Subject: Dial bore gauge for machine shops

We sell hand tools to machine shops and want our own dial bore gauge. The fitter sets it in a ring, puts it down a cylinder bore and reads how far off size it is.

It must cover every bore from 50 to 100 mm, with loose pieces in the box if need be, changed at the machine without tools. It should read to 0.01 mm and be right within 0.01 mm up to half a millimetre either side of the set size. The fitter should see at a glance whether a bore is inside its limits. Many bores are in thin sleeves, so the moving contact may press with 6 N at most.

We measure down to 40 mm deep with the hand outside the bore, and within 15 mm of a blind floor. The gauge must fit a 270 mm drawer and weigh no more than 400 g. It is held for a whole shift and can warm by 10 degrees, which mustn't spoil the reading. It lives among oil and fine chips and is wiped, not washed. A typical user checks 300 bores a shift.

People are rough. A shove of 80 N straight onto either measuring end must do no harm. Nor may 40 N sideways anywhere on the dial, with the head held fast, bend anything.

The dial unit must come out and work alone in ordinary indicator stands: 8 mm h6 stem and M2.5 tip thread, to ISO 463. We'll sell it separately too, so we make it ourselves.

We expect 2,000 gauges a year at a works cost of about 120 euros. Our shop is a small instrument maker. Its finest gear hob is module 0.3, and there is little money for tooling.

## Design

**Finding the diameter**

The first problem is geometry, not the dial. In a 50 mm bore, a gauge 1 mm off the diameter reads 2 × (25 − √(25² − 1²)) = 0.04 mm short, four times the error allowed. The fitter can rock the gauge to find the smallest reading in the upright plane, but he can't search in two planes for 300 bores a shift. The gauge must centre itself sideways.

Two fixed feet beside the contact would do it for one size only. With feet rounded to 0.9 mm about a line 16.1 mm off the axis, they must sit 7.4 mm back from rest in a 50 mm bore and 4.0 mm back in a 100 mm one. So I use a sprung bridge with two ridges, 34 mm wide, sliding 8 mm on the head's nose. Its spring gives about 0.526 N/mm and is compressed 8 mm at rest, so it centres with 0.526 × 12.0 = 6.3 N in the largest bore and 0.526 × 15.4 = 8.1 N in the smallest.

A push on one ridge tries to jam the slide. On its bore alone, 7.5 mm long, it would lock at a friction of 7.5 / (2 × 16.1) = 0.23, which a dry or dirty slide can reach. Two cheeks running on flats of the head stretch the bearing to 18.5 mm and raise the limit to 0.57.

For size, one fixed anvil sits opposite one moving contact. Eleven anvils in 5 mm steps and shims of 0.5, 1, 2 and 3 mm give every half millimetre, and the contact's 1.5 mm stroke covers the rest. A hand-turned knurled nut clamps anvil and shim. Both measuring points are 2 mm carbide balls, for wear.

**Turning the corner**

The contact moves across the bore and the dial sits up the handle. A 45 degree wedge would turn the motion at 1:1, but the rod would slide 1.5 × √2 = 2.1 mm along it in a full stroke, under load, in a place that can't be wiped. I take a bell crank with two 4 mm arms and a ball in each. The balls push flat ends, so each end moves by the arm times the sine of the angle and the ratio stays 1:1. The swing is ±10.8 degrees, and each ball slides only 4 × (1 − cos 10.8°) = 0.07 mm.

The price is that the arms must be equal. An adjuster in a lever this small would cost money and could drift. Instead the pivot hole and both ball seats are reamed in one set-up.

The crank sits in a pocket in the head, on a 2 mm dowel, within the 14 mm barrel. The lowest point of the gauge is then the bridge, 9 mm under the measuring axis.

A shove must not reach the crank. The contact has a 4.8 mm shoulder that meets solid brass after 1.5 mm. Around the 3.3 mm hole there it bears on 9.5 mm², so 80 N makes 8.4 MPa.

**A handle that stays the same length**

The push rod is hardened stainless, so the tube around it should grow alike. Over the 113 mm between its seats, an aluminium tube warming 10 degrees with the rod would gain 113 × 12.7e-6 × 10 = 0.014 mm on it. Steel gains 0.002 mm. The tube is steel, 11.5 mm across, under a moulded ABS grip that starts 53.5 mm above the measuring axis.

The worst bending comes from 40 N on the cap that tops the dial unit, 214 mm above the tube's lower shoulder. The weakest section is the thread relief, 8.2 mm outside and 6 inside, with a modulus of 38.6 mm³: 40 × 214 / 38.6 = 222 MPa, against a yield of 355.

At the top a slit steel holder takes the 8 mm stem. A screw straight onto the stem would mark it and pinch the spindle, so a brass collar closes the jaws all round, drawn up by a knob. The holder also carries the rod's upper bush; unscrewed, it lets rod and spring out.

**One millimetre, one turn, with a coarse hob**

A hundred divisions at 0.01 mm make one pointer turn a millimetre. On a 24.5 mm radius they lie 1.54 mm apart, easy to read. The module 0.3 rack has a pitch of 0.942 mm. A 10-tooth pinion and a plain 10:1 step would turn the pointer once in 0.942 mm, nearly 6% wrong. With 66 teeth driving 7, one turn takes 10 × 0.9425 × 7 / 66 = 0.9996 mm. The small pinions need shifted teeth to limit undercutting.

A second 66-tooth wheel carries a turn counter, and its hairspring holds all the teeth on one flank. The spindle has 5 mm of travel; set 2 mm in, it still has room for the contact's 1.5 mm.

Dial and bezel turn together for zero, held by a bowed spring ring. Two acetal markers on the rim show the limits.

The contact feels the rod's spring (2.5 to 3.0 N), the indicator's return spring (0.8 to 1.0 N), the hairspring and the weight of rod and spindle: about 3.5 to 4.5 N.

**Making 2,000 a year for 120 euros**

Ten kinds of flat piece could be blanked. At a guessed 3,000 euros a die, that is 15 euros a gauge in the first year. So plates, dials, hands, shims, back, cover and spring ring are laser cut, and fits are reamed afterwards.

The T-shaped head would waste most of a bar, so it is forged in brass, then turned, milled and satin chromed. That asks for round forms with draft. The bridge is investment cast in 420 stainless, with the bore left solid and stock on the cheeks. Contact, rod, spindle, stem and arbors are turned in 420, hardened and ground. The anvils are turned in Invar and stay soft. Case, holder and nut are turned from free-cutting steel. Grip, knob, markers and the acrylic window are moulded. Balls, dowels, jewels and all screws but the clamp's are bought.

Assembly starts with the lever in the head, then the dowel and pocket cover. Contact, spring and bridge follow, held by the screwed contact bush. Next come tube, rod, spring, grip, holder and collar. The indicator is built apart: stem, bushes and spindle into the case, then the movement with its hairspring wound before rack and pinion meet, then dials, hands and bezel. It is clamped in, an anvil is fitted and the gauge is calibrated.

**Against the email**

- Bores 50 to 100 mm, no tools: met. At 50 mm the bridge has only 0.6 mm of travel left, at 49.5 mm it meets its stop, so its hub must be made a little shorter, and on the thickest shims the nut holds by 4 mm of thread.
- Right within 0.01 mm over ±0.5 mm: to be tested. The gear ratio adds 0.0002 mm; tooth errors and run-out are still to be worked out. Lever holes true to 0.01 mm add up to 0.0025 mm. With no adjuster, a bad lever is only found at calibration.
- Limits at a glance: met, by the markers.
- Contact force under 6 N: met by calculation, about 4.5 N at most. The anvil opposite also takes the bridge's push, up to 4.5 + 8.1 = 12.6 N in all, so thin sleeves are to be tested.
- 40 mm deep, hand outside: met, 53.5 mm.
- 15 mm from a blind floor: met, 9 mm, leaving 6 mm to rock, or 3.4 degrees in a 100 mm bore.
- Drawer of 270 mm: met, 243 mm.
- 400 g: met, about 335 g by volume.
- Ten degrees of warming: met by calculation if the whole gauge warms alike. Tube against rod is 0.002 mm. With stainless anvils, 80.5 mm of 420 and 19.5 mm of brass across a 100 mm bore would grow (80.5 × 10.3e-6 + 19.5 × 20.5e-6) × 10 = 0.012 mm. The handle, if as warm, gives back about 0.004 mm, half in the tube and half in the brass neck, holder and case, and the lever's 0.0025 mm would then still take the error past 0.01 mm. So the anvils are of Invar. The worst size is now 99.5 mm, on 4.5 mm of shims: (23.3 × 10.3e-6 + 52.2 × 1.3e-6 + 4.5 × 16.5e-6 + 19.5 × 20.5e-6) × 10 = 0.0078 mm, and with handle and lever 0.0078 − 0.004 + 0.0025 = 0.0063 mm. If the head alone warmed, it would be 0.0103 mm, just too much; a steel head would make it 0.0087 mm and must replace the brass one if that can happen. The hand also warms the tube before the rod, and each degree between them shifts the reading by 113 × 12e-6 = 0.0014 mm: that lag must be worked out. Invar can't be hardened, so the anvils' ball seats may dent sooner. The whole gauge to be tested.
- Oil and chips: to be tested. Close fits, cap and covers keep dirt out, but no moving joint is sealed. Pocket cover, window and counter dial are held by glue alone. The Invar anvils can rust, so they go into the box oiled.
- 300 bores a shift: wear to be tested.
- 80 N on a measuring end: 8.4 MPa at the contact's stop and a mean of at most 80 / 3.85 = 21 MPa in the steel round either ball. Each ball rests on a narrow ring of its seat, which could dent, sooner in the anvils' soft Invar: the balls must be bedded in with more than 80 N at assembly, and this tested. Sideways the anvils are weaker: at a yield of about 240 MPa the longest, 4 mm thick and 56 mm long, bends for good at 240 × 6.28 / 56 = 27 N, which a knock on the bore's edge can reach. The long anvils must be thicker, with the nut's hole to suit. To be tested too.
- 40 N on the dial: met in the handle, 222 MPa in the tube and 97 MPa in the head's brass neck, against a yield of about 140. The stem's 6 mm seat sees 40 × 74.6 / 14.9 = 200 MPa, little for hardened 420, but its 4.6 mm press fit in the case is still to be calculated. A push on the thin window is to be tested, and its sag worked out against the 1.2 mm over the pointer's hub.
- 8 mm h6 stem, M2.5 tip: the thread is met. The stem is 8.00 mm, but its last 6 mm are ground to 7.99, 0.001 under the limit, because the pressed bush swells them. To be measured after pressing. With the knob slackened the unit lifts out, and it works alone on its own return spring.
- 120 euros: not costed, nor is the tooling: a forging die, a wax die and four moulds need prices before release. Laser cutting, the forged head, the cast bridge and the plain lever serve it.

design.py (build123d, millimetres) builds the pieces and their assembly, and ends with product, the parts list, where each made piece names the folder of its shop programs. Its other words: bodies: what moves as one, the first standing still; joins: how the copies of a body hold; joints: a tree, each at 0 in the pose drawn; after: joints that move first; holds_by: the pair that keeps a setting, or hand, or load; stops: copies that meet at the end of a range; couples: gears, screws, belts and cables; followers: pushed along until they touch; springs: their two ends; order: each copy with the way it comes from, and how far; show: about six seconds of the product at work; stands: false if it is held, hung or bolted down; comes_out: pulls right out; yearly: how many are made in a year; spec: the ratings, loads, sizes and flows of such a product; turn: leaves its place by turning. Part 1 of 2:

FILE: design.py
"""Dial bore gauge, 50 to 100 mm, reading 0.01 mm."""
from math import acos, asin, cos, degrees, pi, radians, sin, sqrt, tan

from build123d import *


PLAY = 0.03  # running fits, off the shaft
TIGHT, PIN_TIGHT = 0.03, 0.02  # press fits; the second for small pins and balls
BUSH_TIGHT, BUSH_GIVE = 0.015, 0.02  # bushes are pressed in lightly and reamed over size, as the press closes their bores by about 0.01
FINE = 0.5  # pitch of the fine threads
RELIEF_W, RELIEF_DEEP = 1, 0.4  # thread reliefs

# Measuring head. Its pieces have z forward along the measuring axis, from the handle's axis, and y up.
AXIS_HEIGHT = 9
BARREL_D, BARREL_BACK, BARREL_FRONT = 14, -6.5, 8
NOSE_D, NOSE_ROOT, NOSE_END, GUIDE_PLAY = 8, 9, 24.5, 0.05  # a step behind the nose centres the guide's spring
FLATS, FLATS_END = 12, -2.3  # across the barrel, for the guide's cheeks
NUT_THREAD, HEAD_END = 8, -15.5  # the nut engages 8 on this shim and 4 on the thickest stack
NECK_TOP, NECK_FLOOR, ROD_HOLE = 20, 7.2, 3.3  # the joint with the tube
STROKE = 1.5
ARM, LEVER_T, LEVER_HUB_R, LEVER_END, BALL_D, BALL_PROUD = 4, 3, 1.8, 6, 2.5, 0.65  # bell crank
DOWEL_D, PIVOT_L, BOSS_D = 2, 10, 5  # lever's pivot
DOWEL_SEAT, BALL_SEAT = DOWEL_D - PIN_TIGHT, BALL_D - PIN_TIGHT  # bought pins and balls are pressed into holes reamed under size
POCKET_W, POCKET_L, POCKET_R, POCKET_Z, POCKET_ROOF = 3.4, 10.4, 1.6, 1.9, 6.1
COVER_W, COVER_T, COVER_SEAT = 5, 1, -5.4
BUSH_THREAD, BUSH_END, FLANGE_D, FLANGE_RIM, FLANGE_TOP = 6, 12, 14.6, 25.3, 26.1  # the bush is the contact's only bearing
WRENCH_D, WRENCH_R, WRENCH_ANGLE = 1.2, 4, 72
CONTACT_D, CONTACT_TIP, SHOULDER_D, SHOULDER_T = 3, 28, 4.8, 1.5
POINT_D, POINT_PROUD, POINT_SEAT = 2, 0.6, 0.97  # carbide balls of contact and anvil; each lies on the cone of its seat
GUIDE_W, GUIDE_H, GUIDE_FACE, GUIDE_BACK, GUIDE_RECESS = 34, 18, 25.5, 21.5, 15
RIDGE_FOOT, RIDGE_W, RIDGE_CREST, RIDGE_CROWN, RIDGE_R, RIDGE_BLEND = 12, 2.2, 28.5, 28, 0.9, 2
GUIDE_HUB_D, GUIDE_TRAVEL = 10, 8
CHEEK_END, CHEEK_H, CHEEK_T, CHEEK_PAD, CHEEK_RELIEF = 6, 6, 2.5, 3.5, 0.5  # with its cheeks the guide bears over 18.5
ANVIL_SIZES, SHIMS = range(50, 101, 5), (0.5, 1, 2, 3)  # one of each is made for a gauge: 50 to 100 in steps of 0.5
ANVIL_SIZE, SHIM_T = 60, 0.5  # the fitted pair; the rest of the set stays in the box
ANVIL_D, ANVIL_FLANGE_D, ANVIL_FLANGE_T, ANVIL_SPIGOT, SHIM_BORE = 4, 7, 1.2, 9, 4.2
ANVIL_END_D, ANVIL_CONE = 3, 3.4
ANVIL_ROOT, ANVIL_NECK = 0.5, 3.2  # fillet before the flange and round relief behind it
NUT_D, NUT_L, NUT_WALL, NUT_RUNOUT, NUT_RIBS, RIB_DEEP = 14.5, 10.8, 1, 0.8, 36, 0.3
CHAMBER_FLOOR = BUSH_END - SHOULDER_T - STROKE
LEVER_SWING = degrees(asin(STROKE / 2 / ARM))
BALLS_AT = [(0, -ARM), (ARM, 0)]
CONTACT_END = ARM + STROKE / 2 + BALL_D / 2
ANVIL_SEAT = HEAD_END - SHIM_T

# Handle. Heights are from the floor.
TUBE_D, TUBE_BORE, TUBE_TOP, TUBE_THREAD, SPIGOT_L = 11.5, 6, 142, 9, 11  # bore and threads
ROD_D, ROD_BUSH_D, ROD_BUSH_L, TUBE_MOUTH = 3, 6.5, 6, 15
ROD_BODY_D, ROD_JOURNAL = 5, 12  # between its journals the rod is thicker, and seats the measuring spring
GRIP_D, GRIP_END_D, GRIP_L, GRIP_TOP, GRIP_BORE = 19, 17, 81, 143.5, 11.45
KNURL_FOOT, KNURL_L, KNURL_DEEP = 65, 10, 0.15  # straight knurls under grip and knob, drawn plain
PAD_W, PAD_L, PAD_X = 8, 46, 9.8
HOLDER_D, HOLDER_TOP, SOCKET_DEEP, HOLDER_BORE, SLIT, SLIT_DEEP = 10.6, 163.5, 15.5, 6, 1, 12
JAW_D = 10  # the collar stands on the shoulder under the jaws
CLAMP_D, CLAMP_H, LUG_W, LUG_END, CLAMP_SCREW_Y, CLAMP_THREAD = 12.4, 8, 10, 10.2, 7.4, 3
SHANK_D, SHANK_L, KNOB_D, KNOB_T, KNOB_WALL, KNOB_RIBS = 5, 8.5, 11, 4, 1.3, 20
CLAMP_PITCH, CLAMP_SCREW_L = 0.5, LUG_W - 0.5
TUBE_FOOT = AXIS_HEIGHT + NECK_TOP
ROD_FOOT = AXIS_HEIGHT + ARM - STROKE / 2 + BALL_D / 2
UPPER_BUSH = TUBE_TOP - SPIGOT_L

# Indicator. Pieces on the dial's axis have z forward from the spindle and y up.
DIAL_HEIGHT = 195
TRAVEL, PRELOAD = 5, 2  # the counter's scale, and where its hand stands
CASE_D, CASE_BORE, CASE_BACK, CASE_SHOULDER, CASE_FRONT = 54, 44, -5, 4.1, 7.6
WEB_BORE, WEB_BACK, WHEEL_ROOM = 36.5, 3.4, 21.2
SPIGOT_D, TRACK_D, BEZEL_PLAY = 50.4, 48.4, 0.1  # the bezel's seat
BEZEL_SCREW, BEZEL_SCREW_L, DOG_D, DOG_L = 2, 2.5, 1, 0.75  # ISO 4028; the plain dog runs in the case's greased track
SPOT_D, SPOT_AT = 8.5, 26.6  # spot faces that square stem and top bush
BACK_T, BACK_SCREW, BACK_SCREW_R, PLATE_SCREW_R, SMALL_SCREW = 1, 2, 24.5, 20, 1.6
STEM_D, STEM_END, STEM_SEAT, STEM_BORE = 8, 46, 6, 4.5  # 8 h6 stem to ISO 463
STEM_BUSH_D, STEM_BUSH_L, STEM_FOOT_D = 5.5, 6, 7.99  # the foot is ground under size, as its bush swells it
CAP_D, CAP_FOOT, CAP_TOP, CAP_THREAD, CAP_DEEP, TOP_BUSH_END, TOP_BUSH_BORE = 9, 28.2, 48, 7, 16.5, 36.5, 4.3
SPINDLE_D, TIP_THREAD, TIP_D, TIP_L = 4, 2.5, 5, 7  # M2.5 x 0.45 tip to ISO 463
TIP_RIBS, TIP_RIB_DEEP = 24, 0.2  # the tip is drawn tight by its straight knurl
MODULE = 0.3
RACK_TEETH, WHEEL_TEETH, CENTRE_TEETH = 10, 66, 7  # one pointer turn in 0.9996 mm
RACK_LINE, RACK_GAPS, SHIFT, TIP_CUT, BACKLASH = 1.7, range(-5, 5), 0.45, 0.15, 0.02
PLATE_T, PLATE_Z, BRIDGE_Z, BRIDGE_D, END_SHAKE = 1.2, 6, 2.3, 34, 0.05
PIVOT_D, JEWEL_D, JOURNAL_D, ARBOR_D, PINION_BACK = 1.2, 2.5, 2.3, 2, -1.5
JEWEL_SEAT = JEWEL_D - 0.01  # a jewelling reamer's size
WHEEL_T, WHEEL_HUB_D, WHEEL_HUB_L, WHEEL_HOLE_D, WHEEL_HOLE_R = 0.6, 3.6, 1.6, 4.5, 5.5
PILLAR_D, PILLAR_SEAT, PILLAR_X, PILLAR_Y, THIRD_PILLAR_X = 4.5, 3, 12, 7, -14
WASHER_D, WASHER_T = 4, 0.3  # ISO 7089 M1.6
SLOTTED_W, SLOTTED_L, SLOTTED_H, SLOT_W, SLOT_L = 4, 19, 5, 2.05, 8
PIN_Y, ANCHOR_X, ANCHOR_Y, ANCHOR_D, ANCHOR_SEAT, ANCHOR_NECK, ANCHOR_GROOVE = PRELOAD - TRAVEL / 2, 5, -19.7, 3, 2, 1.8, 3.2
HAIR_T, HAIR_W, HAIR_STEP, HAIR_HALVES, HAIR_Z = 0.15, 0.6, 0.4, 13, 4.4
HAIR_WIND = 168  # degrees as it stands; it urges the spindle down with 0.1 to 0.3 N over the whole travel
TANG_R, TANG_L, TANG_HOLE, STUD_TOOTH = 0.25, 0.4, 0.7, 8  # the hairspring's inner end; the wheel's tooth that its stud faces
DIAL_T, DIAL_Z, COUNTER_DIAL_Z, COUNTER_DIAL_D, TAB_W, TAB_R = 0.5, 8.7, 8.2, 33.4, 2, 26.3  # tab
DIVISIONS, TICK_R, TICK_L, TICK_W, TICK_DEEP = 100, 24.5, (3.2, 2.6, 2), 0.25, 0.3
COUNTER_ANGLE, COUNTER_R, COUNTER_TICK = 250, 5.2, 1.2
HAND_T, HUB_SEAT, HUB_HEAD, HUB_BEAD, BEAD_D = 0.3, 2, 0.4, 0.3, 2.8  # hubs' seats and beads
TAPER, TAPER_L, TAPER_TIGHT = 1 / 20, 1.2, 0.001  # the hands are pushed on self-holding tapers by thumb, with about 25 N
POINTER_L, POINTER_Z, POINTER_HUB_D, COUNTER_HAND_Z, COUNTER_HUB_D = 23.5, 10, 4, 8.9, 3
BEZEL_D, BEZEL_BACK, RIM_BACK, BEZEL_FRONT, BEZEL_LIP, BEZEL_SCREW_Z = 56, 4.3, 8.7, 12.3, 49.2, 6.1
WINDOW_D, WINDOW_Z, WINDOW_T, WINDOW_RISE, WINDOW_GLUE = 51.5, 10.6, 1.1, 1.3, 0.15
GATE_FLAT = 25.1  # a flat on the window's edge keeps the gate's vestige 0.6 clear of the bezel
RING_D, RING_BORE, RING_T, RING_FREE_BOW = 50, 45, 0.8, 0.9  # 9 N; with the bezel off it lifts the dial 0.6, short of the pointer
MARKER_W, MARKER_TIP, MARKER_ANGLES, MARKER_WALL, MARKER_FRONT, BARB, PINCH = 4.5, 20, (35, -39), 0.9, 13.4, 0.7, 0.25
BARB_SLOPE = 0.75  # square to the rim's diagonal
TAPER_END_D = PIVOT_D - PLAY - TAPER * TAPER_L
RACK_PITCH = pi * MODULE
COUNTER_STEP = 360 * CENTRE_TEETH / WHEEL_TEETH
CENTRES = MODULE * (WHEEL_TEETH + CENTRE_TEETH) / 2
DRIVE_X = -RACK_LINE - MODULE * (RACK_TEETH / 2 + SHIFT)
DRIVE_AT = (DRIVE_X, sqrt(CENTRES**2 - DRIVE_X**2))
COUNTER_AT = (CENTRES * cos(radians(COUNTER_ANGLE)), CENTRES * sin(radians(COUNTER_ANGLE)))
PILLARS_AT = [(THIRD_PILLAR_X, 0), (PILLAR_X, PILLAR_Y), (PILLAR_X, -PILLAR_Y)]
PLATE_SCREWS = PolarLocations(PLATE_SCREW_R, 3, 60).locations
BACK_SCREWS = PolarLocations(BACK_SCREW_R, 4, 45).locations
BRIDGE_FACE = BRIDGE_Z + PLATE_T
WHEEL_Z = BRIDGE_FACE + 2 * END_SHAKE
SPINDLE_FOOT, SPINDLE_TOP = -STEM_END - TRAVEL + PRELOAD, TOP_BUSH_END + PRELOAD
ROD_TOP = DIAL_HEIGHT + SPINDLE_FOOT - TIP_L
DRIVE_TURN, COUNTER_TURN = (a + 180 - (180 - CENTRE_TEETH * a) / WHEEL_TEETH for a in (degrees(acos(DRIVE_X / CENTRES)), COUNTER_ANGLE))  # wheels in mesh
STUD_ANGLE = COUNTER_TURN + STUD_TOOTH * 360 / WHEEL_TEETH
HAIR_RADII = [(WHEEL_HUB_D + HAIR_T) / 2 + 0.02 + HAIR_STEP * i for i in range(HAIR_HALVES + 1)]
HAIR_HOOK = (DOWEL_D + HAIR_T) / 2 + 0.02
STUD_R = HAIR_RADII[-1] + HAIR_STEP + HAIR_HOOK
STUD_AT = (COUNTER_AT[0] + STUD_R * cos(radians(STUD_ANGLE)), COUNTER_AT[1] + STUD_R * sin(radians(STUD_ANGLE)))
RING_BOW = DIAL_Z - CASE_FRONT - RING_T
RING_BEND_R = round((RING_D / 2) ** 2 / (2 * RING_BOW))

# Coil springs: wire, outside diameter, active coils, free length, fitted length
GUIDE_SPRING = (0.7, 11.7, 3, 21.5, GUIDE_BACK - BARREL_FRONT)
MEASURING_SPRING = (0.4, 4.4, 12, 20, 12.5)
RETURN_SPRING = (0.3, 3, 32, 14.7, PIN_Y + DOWEL_D / 2 - ANCHOR_Y + ANCHOR_NECK / 2)  # lengths inside the hooks
ROD_SHOULDER = UPPER_BUSH - MEASURING_SPRING[4]

BASE = (Align.CENTER, Align.CENTER, Align.MIN)


def stepped(start, *steps, ends=(0.2, 0.2)):
    """Half section of a stepped round from start; a step is (diameter, where it ends). ends: chamfers."""
    points, z = [], start
    for d, end in steps:
        points += [(d / 2, z), (d / 2, end)]
        z = end
    (r0, r1), (c0, c1) = (points[0][0], points[-1][0]), ends
    if c0:
        points[:1] = [(r0 - c0, start), (r0, start + c0)]
    if c1:
        points[-1:] = [(r1, z - c1), (r1 - c1, z)]
    with BuildSketch(Plane.XZ) as section:
        Polygon((0, start), *points, (0, z), align=None)
    return section.sketch


def ball_end(d, ball_r, root, tip):
    """Half section of a gauging end: a cone from diameter d at root to a spherical tip."""
    r, rise, way = ball_r * sin(radians(60)), ball_r / 2, 1 if tip > root else -1
    with BuildSketch(Plane.XZ) as section:
        with BuildLine():
            Polyline((0, tip), (0, root), (d / 2, root), (r, tip - way * rise))
            RadiusArc((r, tip - way * rise), (0, tip), -way * ball_r)
        make_face()
    return section.sketch


def drilled(d, mouth, depth):
    """Half section of a drilled hole with its point, from mouth by depth along z."""
    point = depth + 0.3 * d * (1 if depth > 0 else -1)
    with BuildSketch(Plane.XZ) as section:
        Polygon((0, mouth), (d / 2, mouth), (d / 2, mouth + depth), (0, mouth + point), align=None)
    return section.sketch


def point_seat(tip, inward):
    """Half section of the seat of a carbide ball whose tip lies at that height."""
    return drilled(POINT_D - PIN_TIGHT, tip + inward * POINT_PROUD, inward * POINT_SEAT)


def polar(r, angle):
    return (r * cos(angle), r * sin(angle))


def gear(teeth, shift, tip_cut=0):
    """Outline of a 20 degree involute gear, with a tooth on +x."""
    pitch, alpha = MODULE * teeth / 2, radians(20)
    base, root, tip = pitch * cos(alpha), pitch + MODULE * (shift - 1.25), pitch + MODULE * (shift + 1 - tip_cut)
    half = (pi / 2 + 2 * shift * tan(alpha) - BACKLASH / MODULE / 2) / teeth + tan(alpha) - alpha
    foot = max(base, root + 0.1 * MODULE)
    flank = [(r, half - tan(a := acos(min(1, base / r))) + a) for r in (root, foot, (foot + tip) / 2, tip)]
    edges = []
    for i in range(teeth):
        up, down = ([polar(r, 2 * pi * i / teeth + side * a) for r, a in flank] for side in (-1, 1))
        edges += [Edge.make_line(*up[:2]), Edge.make_three_point_arc(*up[1:]), Edge.make_line(up[3], down[3]),
                  Edge.make_three_point_arc(*down[:0:-1]), Edge.make_line(down[1], down[0]),
                  Edge.make_line(down[0], polar(root, 2 * pi * (i + 1) / teeth - flank[0][1]))]
    return Face(Wire(edges))


def coil(wire, outer, coils, free, fitted):
    with BuildPart() as spring:
        Cylinder(outer / 2, fitted, align=BASE)
        Hole(outer / 2 - wire)
    return spring.part


def sleeve(outer, bore, length, edge=0.2):
    with BuildPart() as bush:
        revolve(stepped(0, (outer, length), ends=(edge, edge)))
        Hole(bore / 2)
    return bush.part


# Measuring head

UPRIGHT = Plane.ZX  # z along the handle, for pieces whose y is up


def head_boss():
    """Drafted bosses for the lever's pivot."""
    with BuildPart() as boss:
        with BuildSketch(Plane.YZ):
            with Locations((ARM, ARM)):
                Circle(BOSS_D / 2)
        extrude(amount=BARREL_D / 2, both=True, taper=3)
    return boss.part


def head_outline():
    return stepped(HEAD_END, (NUT_THREAD, BARREL_BACK - RELIEF_W), (NUT_THREAD - 2 * RELIEF_DEEP, BARREL_BACK), (BARREL_D, BARREL_FRONT),
                   (GUIDE_HUB_D, NOSE_ROOT), (NOSE_D - GUIDE_PLAY, NOSE_END), ends=(0.4, 0.2))


def head_pocket(width, floor):
    with BuildSketch(UPRIGHT.offset(floor)) as pocket:
        with Locations((POCKET_Z, 0)):
            RectangleRounded(POCKET_L, width, POCKET_R)
    return pocket.sketch


def head_flats():
    """What is cut from both sides of the barrel."""
    with BuildSketch(Plane.XY.offset(FLATS_END)) as flats:
        with GridLocations(FLATS - GUIDE_PLAY + BARREL_D, 0, 2, 1):
            Rectangle(BARREL_D, 2 * BARREL_D)
    return flats.sketch


def make_head():
    with BuildPart() as head:
        revolve(head_outline())
        with BuildSketch(UPRIGHT):
            Circle(TUBE_D / 2)
        extrude(amount=NECK_TOP)
        add(head_boss())
        extrude(head_flats(), BARREL_FRONT - FLATS_END, mode=Mode.SUBTRACT)
        revolve(stepped(ARM, (ROD_HOLE, CHAMBER_FLOOR), (BUSH_THREAD - FINE, BUSH_END - 1), (BUSH_THREAD, NOSE_END), ends=(0, 0)), mode=Mode.SUBTRACT)
        revolve(drilled(ANVIL_D, HEAD_END, ANVIL_SPIGOT + 1.5), mode=Mode.SUBTRACT)
        socket = stepped(ARM, (ROD_HOLE, NECK_FLOOR), (TUBE_THREAD - FINE, NECK_FLOOR + 1), (TUBE_THREAD, NECK_TOP), ends=(0, 0))
        revolve(Rot(X=-90) * socket, Axis.Y, mode=Mode.SUBTRACT)
        for floor in (head_pocket(POCKET_W, POCKET_ROOF), head_pocket(COVER_W, COVER_SEAT)):
            extrude(floor, BARREL_D, dir=(0, -1, 0), mode=Mode.SUBTRACT)
        with Locations(Plane.YZ * Pos(ARM, ARM)):
            Hole(DOWEL_SEAT / 2)
    return head.part


def make_pocket_cover():
    with BuildPart() as cover:
        with BuildSketch():
            RectangleRounded(POCKET_L - 0.3, COVER_W - 0.3, POCKET_R)
            with Locations((0, COVER_W / 2 + 0.4)):  # notch to prise it out by
                Circle(1, mode=Mode.SUBTRACT)
        extrude(amount=COVER_T)
    return cover.part


def lever_outline():
    face, end, back = BALL_D / 2 - BALL_PROUD, LEVER_END, LEVER_HUB_R
    with BuildSketch() as outline:
        Polygon((0, face), (-face, 0), (-face, -end), (back, -end), (end, -back), (end, face), align=None)
        Circle(LEVER_HUB_R)
        fillet([v for v in outline.vertices() if Vector(v).length < ARM], 1.1)
    return outline.sketch


def make_lever():
    """Pivot at the origin; one ball for the contact, one for the rod. The seats lie parallel to the pivot and open on the arms' faces."""
    with BuildPart() as lever:
        extrude(lever_outline(), LEVER_T / 2, both=True)
        Hole((DOWEL_D + PLAY) / 2)
        with Locations(BALLS_AT):
            Hole(BALL_SEAT / 2)
    return lever.part


def make_contact():
    with BuildPart() as contact:
        revolve(stepped(CONTACT_END, (CONTACT_D - PLAY, BUSH_END - SHOULDER_T), (SHOULDER_D, BUSH_END),
                        (CONTACT_D - PLAY, CONTACT_TIP - POINT_PROUD), ends=(0.1, 0.1)))
        revolve(point_seat(CONTACT_TIP, -1), mode=Mode.SUBTRACT)
    return contact.part


def make_contact_bush():
    with BuildPart() as bush:
        revolve(stepped(BUSH_END, (BUSH_THREAD, NOSE_END - RELIEF_W), (BUSH_THREAD - 2 * RELIEF_DEEP, NOSE_END), ends=(0.4, 0)))
        with BuildSketch(Plane.XZ):
            with BuildLine():
                Polyline((FLANGE_D / 2, FLANGE_RIM), (FLANGE_D / 2, NOSE_END), (0, NOSE_END), (0, FLANGE_TOP), (CONTACT_D, FLANGE_TOP))
                TangentArc((CONTACT_D, FLANGE_TOP), (FLANGE_D / 2, FLANGE_RIM), tangent=(1, 0))
            make_face()
        revolve()
        with Locations((0, 0, FLANGE_TOP)):
            Hole(CONTACT_D / 2)
            with PolarLocations(WRENCH_R, 2, WRENCH_ANGLE):
                Hole(WRENCH_D / 2)
    return bush.part

def guide_casting(stock=0):
    """The bridge with its two crowned ridges, the hub, and the cheeks that run on the head's flats and keep it square."""
    side, top = GUIDE_W / 2, RIDGE_CREST + 1
    pad, inner, outer = FLATS / 2 - stock, FLATS / 2 + CHEEK_RELIEF, FLATS / 2 + CHEEK_T
    with BuildPart() as guide:
        with BuildSketch(Plane.XZ):
            Polygon((0, GUIDE_BACK), (side, GUIDE_BACK), (side, top), (side - RIDGE_W + 0.8, top), (RIDGE_FOOT, GUIDE_FACE), (0, GUIDE_FACE), align=None)
            mirror(about=Plane.YZ)
        extrude(amount=GUIDE_H / 2, both=True)
        with Locations((0, 0, RIDGE_CREST - RIDGE_CROWN)):
            Cylinder(RIDGE_CROWN, GUIDE_W + 2, rotation=(0, 90, 0), mode=Mode.INTERSECT)
        fillet([e for e in guide.edges() if e.geom_type != GeomType.LINE], RIDGE_R)
        fillet(guide.edges().filter_by(Axis.Y).filter_by_position(Axis.Z, GUIDE_FACE, GUIDE_FACE), RIDGE_BLEND)
        revolve(stepped(NOSE_ROOT + GUIDE_TRAVEL, (GUIDE_HUB_D, GUIDE_BACK), ends=(0.2, 0)))
        with BuildSketch(Plane.XZ):
            Polygon((pad, CHEEK_END), (outer, CHEEK_END), (outer, GUIDE_BACK), (inner, GUIDE_BACK), (inner, CHEEK_END + CHEEK_PAD),
                    (pad, CHEEK_END + CHEEK_PAD), align=None)
            mirror(about=Plane.YZ)
        extrude(amount=CHEEK_H / 2, both=True)
        back = guide.faces().filter_by_position(Axis.Z, GUIDE_BACK, GUIDE_BACK)[0]
        fillet([e for root in back.inner_wires() for e in root.edges()], 0.5)
    return guide.part

def make_guide():
    with BuildPart() as guide:
        add(guide_casting())
        with Locations((0, 0, GUIDE_FACE)):
            CounterBoreHole(NOSE_D / 2, GUIDE_RECESS / 2, GUIDE_FACE - NOSE_END)
    return guide.part


def make_guide_spring():
    return coil(*GUIDE_SPRING)


def anvil_tip(size=ANVIL_SIZE):
    """Where the tip lies from the anvil's seat, so that the gauge spans size at half stroke."""
    return CONTACT_TIP - STROKE / 2 - size - HEAD_END


def anvil_outline(size=ANVIL_SIZE):
    end = anvil_tip(size) + POINT_PROUD
    with BuildPart() as anvil:
        revolve(stepped(end + ANVIL_CONE, (ANVIL_D, -ANVIL_FLANGE_T), (ANVIL_FLANGE_D, 0), (ANVIL_D - PLAY, ANVIL_SPIGOT), ends=(0, 0.3)))
        with Locations((0, 0, end)):
            Cone(ANVIL_END_D / 2, ANVIL_D / 2, ANVIL_CONE, align=BASE)
        fillet(anvil.edges().filter_by_position(Axis.Z, -ANVIL_FLANGE_T, -ANVIL_FLANGE_T).sort_by(SortBy.LENGTH)[0], ANVIL_ROOT)
    return anvil.part


def make_anvil(size=ANVIL_SIZE):
    with BuildPart() as anvil:
        add(anvil_outline(size))
        revolve(point_seat(anvil_tip(size), 1), mode=Mode.SUBTRACT)
        with Locations((0, 0, ANVIL_ROOT)):
            Torus(ANVIL_NECK / 2 + ANVIL_ROOT, ANVIL_ROOT, mode=Mode.SUBTRACT)
    return anvil.part


def make_shim(thickness=SHIM_T):
    with BuildPart() as shim:
        Cylinder(ANVIL_FLANGE_D / 2 - 0.1, thickness, align=BASE)
        Hole(SHIM_BORE / 2)
    return shim.part


def make_anvil_nut():
    with BuildPart() as nut:
        revolve(stepped(0, (NUT_D, NUT_L), ends=(0.6, 0.6)))
        revolve(stepped(0, (ANVIL_D + 1, NUT_WALL), (NUT_THREAD - FINE, NUT_WALL + NUT_RUNOUT), (NUT_THREAD, NUT_L), ends=(0, 0)), mode=Mode.SUBTRACT)
        with BuildSketch():  # straight knurl
            with PolarLocations(NUT_D / 2 - RIB_DEEP + 0.7, NUT_RIBS):
                RegularPolygon(0.7, 4)
        extrude(amount=NUT_L, mode=Mode.SUBTRACT)
    return nut.part


# Handle

def make_tube():
    length = TUBE_TOP - TUBE_FOOT
    with BuildPart() as tube:
        revolve(stepped(-SPIGOT_L, (TUBE_THREAD, -RELIEF_W), (TUBE_THREAD - 2 * RELIEF_DEEP, 0), (TUBE_D, length), ends=(0.4, 0.3)))
        revolve(stepped(-SPIGOT_L, (ROD_BUSH_D, ROD_BUSH_L - SPIGOT_L), (TUBE_BORE, length - TUBE_MOUTH),
                        (TUBE_THREAD - FINE, length - SPIGOT_L - 1), (TUBE_THREAD, length), ends=(0, 0)), mode=Mode.SUBTRACT)
    return tube.part


def make_rod_bush():
    return sleeve(ROD_BUSH_D + BUSH_TIGHT, ROD_D + BUSH_GIVE, ROD_BUSH_L)


def make_push_rod():
    with BuildPart() as rod:
        revolve(stepped(ROD_FOOT, (ROD_D - PLAY, ROD_FOOT + ROD_JOURNAL), (ROD_BODY_D, ROD_SHOULDER), (ROD_D - PLAY, ROD_TOP)))
    return rod.part


def make_measuring_spring():
    return coil(*MEASURING_SPRING)


def grip_body():
    """The barrel with its name pad, centred on the origin."""
    end = GRIP_L / 2
    with BuildPart() as grip:
        with BuildSketch(Plane.XZ):
            with BuildLine():
                Polyline((GRIP_END_D / 2, end), (0, end), (0, -end), (GRIP_END_D / 2, -end))
                ThreePointArc((GRIP_END_D / 2, -end), (GRIP_D / 2, 0), (GRIP_END_D / 2, end))
            make_face()
        revolve()
        fillet(grip.edges().filter_by(Plane.XY), 0.8)
        with BuildSketch(Plane.YZ.offset(PAD_X)):
            with Locations((0, 2)):
                RectangleRounded(PAD_W, PAD_L, 1)
        extrude(amount=-3, taper=-3)
    return grip.part


def make_grip():
    with BuildPart() as grip:
        add(grip_body())
        Hole(GRIP_BORE / 2)
    return grip.part


def make_holder():
    """It carries the rod's upper bush: unscrewed, it lets spring and rod out."""
    top = HOLDER_TOP - TUBE_TOP
    with BuildPart() as holder:
        revolve(stepped(-SPIGOT_L, (TUBE_THREAD, -RELIEF_W), (TUBE_THREAD - 2 * RELIEF_DEEP, 0), (TUBE_D - 0.3, GRIP_TOP - TUBE_TOP),
                        (HOLDER_D, top - CLAMP_H), (JAW_D - PLAY, top), ends=(0.4, 0.2)))
        revolve(stepped(-SPIGOT_L, (ROD_BUSH_D, ROD_BUSH_L - SPIGOT_L), ends=(0, 0)), mode=Mode.SUBTRACT)
        with Locations((0, 0, top)):
            CounterBoreHole(HOLDER_BORE / 2, STEM_D / 2, SOCKET_DEEP)  # 8 H7 socket for an ISO 463 stem
            Box(SLIT, TUBE_D, 2 * SLIT_DEEP, mode=Mode.SUBTRACT)
    return holder.part


def clamp_outline():
    with BuildSketch() as outline:
        Circle(CLAMP_D / 2)
        Rectangle(LUG_W, LUG_END, align=(Align.CENTER, Align.MIN))
        fillet(outline.vertices().group_by(Axis.Y)[-1], 1)
        fillet([v for v in outline.vertices() if 1 < v.Y < JAW_D / 2], 3)
    return outline.sketch


def make_clamp_collar():
    with BuildPart() as collar:
        extrude(clamp_outline(), CLAMP_H / 2, both=True)
        Hole(JAW_D / 2)
        Box(SLIT, LUG_END, CLAMP_H, align=(Align.CENTER, Align.MIN, Align.CENTER), mode=Mode.SUBTRACT)
        with Locations(Plane.YZ * Pos(CLAMP_SCREW_Y, 0)):
            Hole(CLAMP_THREAD / 2)
            Cylinder(CLAMP_THREAD / 2 + 0.1, LUG_W, align=BASE, mode=Mode.SUBTRACT)
    return collar.part


def make_clamp_screw():
    with BuildPart() as screw:
        revolve(stepped(-CLAMP_SCREW_L, (CLAMP_THREAD, -RELIEF_W), (CLAMP_THREAD - 0.7, 0), (SHANK_D, SHANK_L + KNOB_T - KNOB_WALL), ends=(0.4, 0)))
    return screw.part


def make_knob():
    """In the clamp screw's coordinates."""
    with BuildPart() as knob:
        revolve(stepped(SHANK_L, (KNOB_D, SHANK_L + KNOB_T), ends=(0, 0)))
        fillet(knob.edges().filter_by(Plane.XY), 0.8)
        with Locations((0, 0, SHANK_L)):
            with PolarLocations(KNOB_D / 2 + 0.3, KNOB_RIBS, 9):
                Cylinder(0.6, KNOB_T, align=BASE, mode=Mode.SUBTRACT)
            Cylinder(SHANK_D / 2, KNOB_T - KNOB_WALL, align=BASE, mode=Mode.SUBTRACT)
    return knob.part


# Indicator: case and spindle

def make_case():
    with BuildPart() as case:
        revolve(stepped(CASE_BACK, (CASE_D, CASE_SHOULDER), (SPIGOT_D - BEZEL_PLAY, BEZEL_SCREW_Z - DOG_D / 2 - BEZEL_PLAY),
                        (TRACK_D, BEZEL_SCREW_Z + DOG_D / 2), (SPIGOT_D - BEZEL_PLAY, CASE_FRONT)))
        revolve(stepped(CASE_BACK, (CASE_BORE, WEB_BACK), (WEB_BORE, PLATE_Z), (CASE_BORE, CASE_FRONT), ends=(0, 0)), mode=Mode.SUBTRACT)
        with Locations(DRIVE_AT, COUNTER_AT):
            Hole(WHEEL_ROOM / 2)
        with Locations(PLATE_SCREWS):
            Hole(SMALL_SCREW / 2)
        with Locations((ANCHOR_X, ANCHOR_Y)):
            Hole(ANCHOR_SEAT / 2)
        with Locations(UPRIGHT):
            Hole(STEM_SEAT / 2)
        with Locations(UPRIGHT.offset(SPOT_AT), Plane.XZ.offset(SPOT_AT)):
            Cylinder(SPOT_D / 2, 1, align=BASE, mode=Mode.SUBTRACT)
        for at in BACK_SCREWS:
            revolve(at * drilled(BACK_SCREW, CASE_BACK, 6), at.z_axis, mode=Mode.SUBTRACT)
    return case.part


def make_back():
    with BuildPart() as back:
        Cylinder(CASE_D / 2 - 0.2, BACK_T, align=BASE)
        with Locations(BACK_SCREWS):
            Hole(BACK_SCREW / 2 + 0.2)
    return back.part


def make_stem():
    with BuildPart() as stem:
        revolve(stepped(-STEM_END, (STEM_FOOT_D, STEM_BUSH_L - STEM_END), (STEM_D, -SPOT_AT), (STEM_SEAT + TIGHT, -CASE_BORE / 2), ends=(0.3, 0.2)))
        revolve(stepped(-STEM_END, (STEM_BUSH_D, STEM_BUSH_L - STEM_END), (STEM_BORE, 0), ends=(0, 0)), mode=Mode.SUBTRACT)
    return stem.part


def make_stem_bush():
    return sleeve(STEM_BUSH_D + BUSH_TIGHT, SPINDLE_D + BUSH_GIVE, STEM_BUSH_L, 0.15)


def make_top_bush():
    """It bears only in the case's wall; above that the spindle runs clear."""
    with BuildPart() as bush:
        revolve(stepped(CASE_BORE / 2, (STEM_SEAT + BUSH_TIGHT, SPOT_AT), (STEM_D, CAP_FOOT), (CAP_THREAD - 2 * RELIEF_DEEP, CAP_FOOT + RELIEF_W),
                        (CAP_THREAD, TOP_BUSH_END), ends=(0.2, 0.4)))
        with Locations((0, 0, TOP_BUSH_END)):
            CounterBoreHole((SPINDLE_D + BUSH_GIVE) / 2, TOP_BUSH_BORE / 2, TOP_BUSH_END - CAP_FOOT)
    return bush.part


def make_cap():
    with BuildPart() as cap:
        revolve(stepped(CAP_FOOT, (CAP_D, CAP_TOP), ends=(0.2, 0.5)))
        revolve(drilled(CAP_THREAD - FINE, CAP_FOOT, CAP_DEEP), mode=Mode.SUBTRACT)
        revolve(stepped(CAP_FOOT, (CAP_THREAD, TOP_BUSH_END + 1), ends=(0, 0)), mode=Mode.SUBTRACT)
    return cap.part


def make_spindle():
    """Along z from the dial's centre, as it stands preloaded; the rack faces -x."""
    lean, half = tan(radians(20)), RACK_PITCH / 4 + BACKLASH / 4
    gap = [(-RACK_LINE + depth * MODULE, side * (half - depth * MODULE * lean)) for depth, side in ((1.25, 1), (-1.5, 1), (-1.5, -1), (1.25, -1))]
    with BuildPart() as spindle:
        revolve(stepped(SPINDLE_FOOT, (SPINDLE_D - PLAY, SPINDLE_TOP), ends=(0.1, 0.1)))
        revolve(drilled(TIP_THREAD, SPINDLE_FOOT, 6), mode=Mode.SUBTRACT)
        revolve(drilled(TIP_THREAD, SPINDLE_TOP, -6), mode=Mode.SUBTRACT)
        with BuildSketch(Plane.XZ):
            with Locations([(0, DRIVE_AT[1] + i * RACK_PITCH) for i in RACK_GAPS]):
                Polygon(*gap, align=None)
        extrude(amount=SPINDLE_D, both=True, mode=Mode.SUBTRACT)
        with Locations(Plane.YZ * Pos(0, PIN_Y)):
            Hole(DOWEL_SEAT / 2)
    return spindle.part


def make_tip():
    with BuildPart() as tip:
        revolve(stepped(2 - TIP_L, (TIP_D, 0), (TIP_THREAD - 0.6, RELIEF_W), (TIP_THREAD, 4), ends=(0, 0.3)))
        revolve(ball_end(TIP_D, 1.5, 2 - TIP_L, -TIP_L))
        with BuildSketch():  # straight knurl
            with PolarLocations(TIP_D / 2, TIP_RIBS):
                RegularPolygon(TIP_RIB_DEEP, 4)
        extrude(amount=-TIP_L, mode=Mode.SUBTRACT)
    return tip.part


def make_slotted_guide():
    with BuildPart() as guide:
        with BuildSketch(Plane.XY.offset(BRIDGE_Z)):
            Rectangle(SLOTTED_W, SLOTTED_L)
        extrude(amount=-SLOTTED_H)
        with Locations((0, PILLAR_Y), (0, -PILLAR_Y)):
            Hole(SMALL_SCREW / 2 + 0.1)
        with BuildSketch(Plane.YZ):
            SlotOverall(SLOT_L, SLOT_W)
        extrude(amount=SLOTTED_W, both=True, mode=Mode.SUBTRACT)
    return guide.part


def make_spring_anchor():
    with BuildPart() as anchor:
        revolve(stepped(-ANCHOR_GROOVE / 2 - 0.8, (ANCHOR_D, -ANCHOR_GROOVE / 2), (ANCHOR_NECK, ANCHOR_GROOVE / 2),
                        (ANCHOR_D, WEB_BACK), (ANCHOR_SEAT + PIN_TIGHT, PLATE_Z - 0.2), ends=(0.1, 0.1)))
    return anchor.part


def make_return_spring():
    """The coil, with an eye at each end where anchor and guide pin pass through its hooks."""
    eye, length = DOWEL_D / 2 + 0.15, RETURN_SPRING[4]
    with BuildPart() as spring:
        add(coil(*RETURN_SPRING))
        with Locations(Plane.XZ * Pos(0, eye + PLAY), Plane.YZ * Pos(0, length - eye - PLAY)):
            Hole(eye)
    return spring.part


# Indicator: movement

def make_main_plate():
    with BuildPart() as plate:
        Cylinder(CASE_BORE / 2 - 0.2, PLATE_T, align=BASE)
        with Locations((0, 0), DRIVE_AT, COUNTER_AT):
            Hole(JEWEL_SEAT / 2)
        with Locations(PILLARS_AT):
            Hole(PILLAR_SEAT / 2)
        with Locations(PLATE_SCREWS):
            Hole(SMALL_SCREW / 2 + 0.2)  # room to set the pinion's depth in the rack
    return plate.part


def make_bridge():
    with BuildPart() as bridge:
        Cylinder(BRIDGE_D / 2, PLATE_T, align=BASE)
        with Locations((0, 0), COUNTER_AT):
            Hole(JEWEL_SEAT / 2)
        with Locations(DRIVE_AT):
            Hole(JOURNAL_D / 2)
        with Locations(PILLARS_AT):
            Hole(PILLAR_SEAT / 2)
        with Locations(STUD_AT):
            Hole(DOWEL_SEAT / 2)
    return bridge.part


def make_pillar():
    with BuildPart() as pillar:
        revolve(stepped(BRIDGE_Z + 0.1, (PILLAR_SEAT - PLAY, BRIDGE_FACE), (PILLAR_D, PLATE_Z), (PILLAR_SEAT + TIGHT, COUNTER_DIAL_Z), ends=(0.1, 0.1)))
        Hole(SMALL_SCREW / 2)
    return pillar.part


def make_rack_pinion():
    with BuildPart() as pinion:
        extrude(Pos(Z=PINION_BACK) * gear(RACK_TEETH, SHIFT), BRIDGE_Z - END_SHAKE - PINION_BACK, dir=(0, 0, 1))
        revolve(stepped(0, (JOURNAL_D - PLAY, WHEEL_Z), (ARBOR_D + PIN_TIGHT, PLATE_Z - END_SHAKE), (PIVOT_D - PLAY, PLATE_Z + PLATE_T), ends=(0, 0.1)))
    return pinion.part


def taper_root(hand_z):
    return hand_z + HAND_T + HUB_HEAD - TAPER_L


def hand_taper(hand_z, under=0):
    """The end of an arbor, and the bore of the hub that sits on it."""
    with BuildPart() as cone:
        with Locations((0, 0, taper_root(hand_z))):
            Cone((PIVOT_D - PLAY - under) / 2, (TAPER_END_D - under) / 2, TAPER_L, align=BASE)
    return cone.part


def make_centre_pinion():
    with BuildPart() as pinion:
        extrude(Pos(Z=BRIDGE_FACE + END_SHAKE) * gear(CENTRE_TEETH, SHIFT, TIP_CUT), PLATE_Z - BRIDGE_FACE - 2 * END_SHAKE, dir=(0, 0, 1))
        revolve(stepped(BRIDGE_Z, (PIVOT_D - PLAY, taper_root(POINTER_Z)), ends=(0.1, 0)))
        add(hand_taper(POINTER_Z))
    return pinion.part


def make_counter_arbor():
    with BuildPart() as arbor:
        revolve(stepped(BRIDGE_Z, (PIVOT_D - PLAY, BRIDGE_FACE + END_SHAKE), (ARBOR_D + PIN_TIGHT, PLATE_Z - END_SHAKE),
                        (PIVOT_D - PLAY, taper_root(COUNTER_HAND_Z)), ends=(0.1, 0)))
        add(hand_taper(COUNTER_HAND_Z))
    return arbor.part


def make_wheel():
    with BuildPart() as wheel:
        extrude(Pos(Z=WHEEL_HUB_L) * gear(WHEEL_TEETH, -SHIFT), WHEEL_T, dir=(0, 0, 1))
        Cylinder(WHEEL_HUB_D / 2, WHEEL_HUB_L, align=BASE)
        Hole(ARBOR_D / 2)
        with PolarLocations(WHEEL_HOLE_R, 4, 45):
            Hole(WHEEL_HOLE_D / 2)
        with Locations(Plane.YZ * Pos(TANG_R, HAIR_Z - WHEEL_Z)):
            Cylinder(TANG_HOLE / 2, WHEEL_HUB_D, align=BASE, mode=Mode.SUBTRACT)
    return wheel.part


def half_turn(r, side):
    with BuildSketch() as strip:
        Circle(r + HAIR_T / 2)
        Circle(r - HAIR_T / 2, mode=Mode.SUBTRACT)
        split(bisect_by=Plane.ZX, keep=side)
    return strip.sketch

def make_hairspring():
    """Half turns of growing radius, clockwise from a tang in the wheel's hub; the outer end hooks round the stud on +x."""
    with BuildPart() as spring:
        with BuildSketch():
            for i, r in enumerate(HAIR_RADII):
                with Locations((HAIR_STEP * (i % 2), 0)):
                    add(half_turn(r, Keep.TOP if i % 2 else Keep.BOTTOM))
            with Locations((STUD_R, 0)):
                add(half_turn(HAIR_HOOK, Keep.BOTTOM))
            with Locations((HAIR_RADII[0] - TANG_R, 0)):
                add(split(half_turn(TANG_R, Keep.TOP), Plane.YZ, mode=Mode.PRIVATE))
                with Locations((-TANG_L / 2, TANG_R)):
                    Rectangle(TANG_L, HAIR_T)
        extrude(amount=HAIR_W / 2, both=True)
    return spring.part


# Indicator: dial, hands and bezel

def dial_ticks():
    """The angles of the tens, fives and single divisions, by their length; zero is at the top."""
    ticks = {length: [] for length in TICK_L}
    for i in range(DIVISIONS):
        ticks[TICK_L[bool(i % 10) + bool(i % 5)]].append(90 + 360 * i / DIVISIONS)
    return ticks


def make_dial():
    with BuildPart() as dial:
        with BuildSketch():
            Circle(SPIGOT_D / 2 - 0.1)
            SlotOverall(TAB_R - 0.1, TAB_W - 0.2, align=(Align.MIN, Align.CENTER))
            Circle(COUNTER_DIAL_D / 2 + 0.3, mode=Mode.SUBTRACT)
        extrude(amount=DIAL_T)
        with BuildSketch(Plane.XY.offset(DIAL_T)):
            for length, angles in dial_ticks().items():
                with Locations([Rot(Z=a) * Pos(TICK_R - length / 2) for a in angles]):
                    Rectangle(length, TICK_W)
        extrude(amount=-TICK_DEEP, mode=Mode.SUBTRACT)
    return dial.part


def counter_ticks():
    return [Rot(Z=90 + i * COUNTER_STEP) * Pos(COUNTER_R - COUNTER_TICK / 2) for i in range(TRAVEL + 1)]

def make_counter_dial():
    with BuildPart() as dial:
        Cylinder(COUNTER_DIAL_D / 2, DIAL_T, align=BASE)
        Hole(PIVOT_D)
        with Locations(COUNTER_AT):
            Hole(BEAD_D / 2 + 0.25)
        with BuildSketch(Plane((*COUNTER_AT, DIAL_T))):
            Circle(COUNTER_R + TICK_W / 2)
            Circle(COUNTER_R - TICK_W / 2, mode=Mode.SUBTRACT)
            Polygon((0, 0), *[polar(2 * COUNTER_R, radians(90 + i * COUNTER_STEP)) for i in range(TRAVEL + 1)], align=None, mode=Mode.INTERSECT)
            with Locations(counter_ticks()):
                Rectangle(COUNTER_TICK, TICK_W)
        extrude(amount=-TICK_DEEP, mode=Mode.SUBTRACT)
    return dial.part


def hand(length, eye_d, root_w):
    with BuildPart() as blade:
        with BuildSketch():
            Circle(eye_d / 2)
            Polygon((0, -root_w / 2), (length, -0.2), (length, 0.2), (0, root_w / 2), align=None)
        extrude(amount=HAND_T)
        Hole(HUB_SEAT / 2 + 0.05)
    return blade.part


def make_pointer():
    return hand(POINTER_L, POINTER_HUB_D - 0.2, 1.3)


def make_counter_hand():
    return hand(COUNTER_R - 0.2, COUNTER_HUB_D, 0.8)


def hub(head_d):
    """A hand's hub, with its bead as staked under the hand."""
    with BuildPart() as collet:
        revolve(stepped(-HUB_BEAD, (BEAD_D, 0), (HUB_SEAT, HAND_T), (head_d, HAND_T + HUB_HEAD), ends=(0, 0)))
        add(hand_taper(0, TAPER_TIGHT), mode=Mode.SUBTRACT)
    return collet.part


def make_pointer_hub():
    return hub(POINTER_HUB_D)


def make_counter_hub():
    return hub(COUNTER_HUB_D)


def make_spring_ring():
    with BuildPart() as ring:
        with BuildSketch(Plane.XZ):
            with Locations((0, RING_BEND_R + RING_T)):
                Circle(RING_BEND_R + RING_T)
                Circle(RING_BEND_R, mode=Mode.SUBTRACT)
        extrude(amount=RING_D, both=True)
        Cylinder(RING_D / 2, RING_D, mode=Mode.INTERSECT)
        Hole(RING_BORE / 2)
    return ring.part


def make_bezel():
    """Bore and keyway are open to the back: with its screws out it lifts off over dial and hands, window and all."""
    with BuildPart() as bezel:
        revolve(stepped(BEZEL_BACK, (CASE_D, RIM_BACK), (BEZEL_D, BEZEL_FRONT), ends=(0.1, 0.6)))
        revolve(stepped(BEZEL_BACK, (SPIGOT_D, DIAL_Z + DIAL_T), (BEZEL_LIP, WINDOW_Z), (WINDOW_D, BEZEL_FRONT), ends=(0, 0)), mode=Mode.SUBTRACT)
        with BuildSketch(Plane.XY.offset(BEZEL_BACK)):  # keyway for the dial's tab
            SlotOverall(TAB_R, TAB_W, align=(Align.MIN, Align.CENTER))
        extrude(amount=DIAL_Z + DIAL_T - BEZEL_BACK, mode=Mode.SUBTRACT)
        with Locations(UPRIGHT * Pos(BEZEL_SCREW_Z, 0)):
            Hole(BEZEL_SCREW / 2)
    return bezel.part


def make_window():
    """An even dome over the whole scale; its flat rim lies on the bezel's lip."""
    rim, sight, t = WINDOW_D / 2 - WINDOW_GLUE, BEZEL_LIP / 2, WINDOW_T
    with BuildPart() as window:
        with BuildSketch(Plane.XZ):
            with BuildLine():
                Polyline((sight, 0), (rim, 0), (rim, t), (sight, t))
                TangentArc((0, WINDOW_RISE + t), (sight, t), tangent=(1, 0))
                Line((0, WINDOW_RISE + t), (0, WINDOW_RISE))
                TangentArc((0, WINDOW_RISE), (sight, 0), tangent=(1, 0))
            make_face()
        revolve()
        split(bisect_by=Plane.YZ.offset(GATE_FLAT), keep=Keep.BOTTOM)
    return window.part


def make_marker():
    """Points inward along x. Its tooth sits inside the bezel's rim; the sprung leg's sloping barb draws it tight from behind."""
    r, leg = BEZEL_D / 2, BEZEL_D / 2 + 0.1
    tooth, under, outer = sqrt(WINDOW_D**2 - MARKER_W**2) / 2, MARKER_FRONT - MARKER_WALL, leg + MARKER_WALL
    barb = [(x, RIM_BACK + BARB_SLOPE * (x - r + PINCH)) for x in (leg, r - BARB)]
    with BuildPart() as marker:
        with BuildSketch(Plane.XZ):
            Polygon((MARKER_TIP, under), (tooth - 1, under), (tooth - 0.8, BEZEL_FRONT - 0.5), (tooth, BEZEL_FRONT - 0.5), (tooth, BEZEL_FRONT),
                    (tooth + 0.6, BEZEL_FRONT), (tooth + 0.6, under), (leg - 0.3, under), (leg, under - 0.3), *barb, (r - BARB, RIM_BACK - 0.5),
                    (leg, RIM_BACK - 1.7), (outer, RIM_BACK - 1.7), (outer, MARKER_FRONT - 0.7), (outer - 0.7, MARKER_FRONT), (MARKER_TIP, MARKER_FRONT), align=None)
        extrude(amount=MARKER_W / 2, both=True)
        with BuildSketch():
            Polygon((MARKER_TIP, 0), (outer, 0), (outer, MARKER_W / 2), (tooth - 1, MARKER_W / 2), (MARKER_TIP, 0.45), align=None)
            mirror(about=Plane.XZ)
        extrude(amount=MARKER_FRONT, mode=Mode.INTERSECT)
    return marker.part


# Bought parts

def pan_screw(d, length):
    with BuildPart() as screw:
        head = {1.6: 1.3, 2: 1.6, 2.5: 2.1}[d]
        revolve(stepped(-length, (d, 0), (2 * d, head), ends=(0.12 * d, 0.4 * d)))
    return screw.part


def dog_screw():
    with BuildPart() as screw:
        revolve(stepped(-BEZEL_SCREW_L, (DOG_D, DOG_L - BEZEL_SCREW_L), (BEZEL_SCREW, 0), ends=(0, 0.2)))
        with BuildSketch():
            RegularPolygon(0.45, 6, major_radius=False)
        extrude(amount=-0.8, mode=Mode.SUBTRACT)
    return screw.part


def dowel(length):
    with BuildPart() as pin:
        revolve(stepped(0, (DOWEL_D, length)))
    return pin.part


if __name__ == "__main__":
    head = Pos(Z=AXIS_HEIGHT) * Rot(X=90)
    dial = Pos(Z=DIAL_HEIGHT) * Rot(X=90)
    upright = Pos(Z=DIAL_HEIGHT)
    lever = Pos(0, -ARM, AXIS_HEIGHT + ARM) * Plane.YZ.location * Rot(Z=-LEVER_SWING)
    knob = Pos(LUG_W / 2, CLAMP_SCREW_Y, HOLDER_TOP - CLAMP_H / 2) * Rot(Y=90)
    drive, counter = dial * Pos(*DRIVE_AT), dial * Pos(*COUNTER_AT)
    counter_hand = counter * Pos(Z=COUNTER_HAND_Z) * Rot(Z=90 + PRELOAD * COUNTER_STEP)
    pointer = dial * Pos(Z=POINTER_Z) * Rot(Z=90)
    wheel, pillar, marker, rod_bush = make_wheel(), make_pillar(), make_marker(), make_rod_bush()
    jewel = sleeve(JEWEL_D, PIVOT_D, PLATE_T, 0.1)
    assembly = Compound(children=[
        head * make_head(),  # Head
        Pos(0, -POCKET_Z, AXIS_HEIGHT + COVER_SEAT - COVER_T) * Rot(Z=90) * make_pocket_cover(),  # Pocket cover
        lever * make_lever(),  # Lever
        *[lever * Pos(*at) * Sphere(BALL_D / 2) for at in BALLS_AT],  # Lever ball
        lever * Pos(Z=-PIVOT_L / 2) * dowel(PIVOT_L),  # Lever pivot
        head * make_contact(),  # Contact
        head * make_contact_bush(),  # Contact bush
        head * make_guide(),  # Guide
        head * Pos(Z=BARREL_FRONT) * make_guide_spring(),  # Guide spring
        head * Pos(Z=ANVIL_SEAT) * make_shim(),  # Shim
        head * Pos(Z=ANVIL_SEAT) * make_anvil(),  # Anvil
        *[head * Pos(Z=z) * Sphere(POINT_D / 2) for z in (CONTACT_TIP - POINT_D / 2, ANVIL_SEAT + anvil_tip() + POINT_D / 2)],  # Gauging ball
        head * Pos(Z=ANVIL_SEAT - ANVIL_FLANGE_T - NUT_WALL) * make_anvil_nut(),  # Anvil nut
        Pos(Z=TUBE_FOOT) * make_tube(),  # Tube
        *[Pos(Z=z) * rod_bush for z in (TUBE_FOOT - SPIGOT_L, UPPER_BUSH)],  # Rod bush
        Pos() * make_push_rod(),  # Push rod
        Pos(Z=ROD_SHOULDER) * make_measuring_spring(),  # Measuring spring
        Pos(Z=GRIP_TOP - GRIP_L / 2) * make_grip(),  # Grip
        Pos(Z=TUBE_TOP) * make_holder(),  # Holder
        Pos(Z=HOLDER_TOP - CLAMP_H / 2) * make_clamp_collar(),  # Clamp collar
        knob * make_clamp_screw(),  # Clamp screw
        knob * make_knob(),  # Knob
        dial * make_case(),  # Case
        dial * Pos(Z=CASE_BACK - BACK_T) * make_back(),  # Back
        *[dial * at * Pos(Z=CASE_BACK - BACK_T) * Rot(X=180) * pan_screw(BACK_SCREW, 5) for at in BACK_SCREWS],  # Back screw
        upright * make_stem(),  # Stem
        upright * Pos(Z=-STEM_END) * make_stem_bush(),  # Stem bush
        upright * make_top_bush(),  # Top bush
        upright * make_cap(),  # Cap
        upright * make_spindle(),  # Spindle
        upright * Pos(Z=SPINDLE_FOOT) * make_tip(),  # Tip
        upright * Pos(Z=SPINDLE_TOP) * pan_screw(TIP_THREAD, 4),  # Top screw
        upright * Pos(-SPINDLE_D / 2, 0, PIN_Y) * Rot(Y=90) * dowel(16),  # Guide pin
        dial * Pos(PILLAR_X) * make_slotted_guide(),  # Slotted guide
        dial * Pos(ANCHOR_X, ANCHOR_Y) * make_spring_anchor(),  # Spring anchor
        upright * Pos(ANCHOR_X, 0, ANCHOR_Y - ANCHOR_NECK / 2) * make_return_spring(),  # Return spring
        dial * Pos(Z=PLATE_Z) * make_main_plate(),  # Main plate
        *[dial * at * Pos(Z=PLATE_Z + PLATE_T) * pan_screw(SMALL_SCREW, 3) for at in PLATE_SCREWS],  # Plate screw
        dial * Pos(Z=BRIDGE_Z) * make_bridge(),  # Bridge
        *[dial * Pos(*at) * pillar for at in PILLARS_AT],  # Pillar
        dial * Pos(*PILLARS_AT[0], BRIDGE_Z - WASHER_T) * sleeve(WASHER_D, SMALL_SCREW + 0.1, WASHER_T, 0),  # Bridge washer
        dial * Pos(*PILLARS_AT[0], BRIDGE_Z - WASHER_T) * Rot(X=180) * pan_screw(SMALL_SCREW, 4),  # Bridge screw
        *[dial * Pos(*at, BRIDGE_Z - SLOTTED_H) * Rot(X=180) * pan_screw(SMALL_SCREW, 8) for at in PILLARS_AT[1:]],  # Long screw
        *[at * Pos(Z=PLATE_Z) * jewel for at in (dial, counter, drive)],  # Plate jewel
        *[at * Pos(Z=BRIDGE_Z) * jewel for at in (dial, counter)],  # Bridge jewel
        drive * make_rack_pinion(),  # Rack pinion
        dial * make_centre_pinion(),  # Centre pinion
        counter * make_counter_arbor(),  # Counter arbor
        *[dial * Pos(*at, WHEEL_Z) * Rot(Z=turn) * wheel for at, turn in ((DRIVE_AT, DRIVE_TURN), (COUNTER_AT, STUD_ANGLE))],  # Wheel
        counter * Pos(Z=HAIR_Z) * Rot(Z=STUD_ANGLE) * make_hairspring(),  # Hairspring
        dial * Pos(*STUD_AT, HAIR_Z + HAIR_W / 2 + 0.2 - 3) * dowel(3),  # Hairspring stud
        dial * Pos(Z=COUNTER_DIAL_Z) * make_counter_dial(),  # Counter dial
        dial * Pos(Z=DIAL_Z) * make_dial(),  # Dial
        pointer * make_pointer(),  # Pointer
        pointer * make_pointer_hub(),  # Pointer hub
        counter_hand * make_counter_hand(),  # Counter hand
        counter_hand * make_counter_hub(),  # Counter hub
        dial * Pos(Z=CASE_FRONT) * make_spring_ring(),  # Spring ring
        dial * make_bezel(),  # Bezel
        *[dial * Rot(Z=a) * Pos(CASE_D / 2, 0, BEZEL_SCREW_Z) * Rot(Y=90) * dog_screw() for a in (90, 270)],  # Bezel screw
        dial * Pos(Z=WINDOW_Z) * make_window(),  # Window
        *[dial * Rot(Z=90 + a) * marker for a in MARKER_ANGLES],  # Marker
    ])


def made(name, material, finish, **more):
    return {name: {"folder": name.lower().replace(" ", "_"), "material": material, "finish": finish, **more}}


def thread(male, d, pitch, start, end, way=(0, 0, 1), at=(0, 0, 0)):
    return {"male": male, "d": d, "pitch": pitch, "from": [*Vector(at) + Vector(way) * start], "to": [*Vector(at) + Vector(way) * end]}
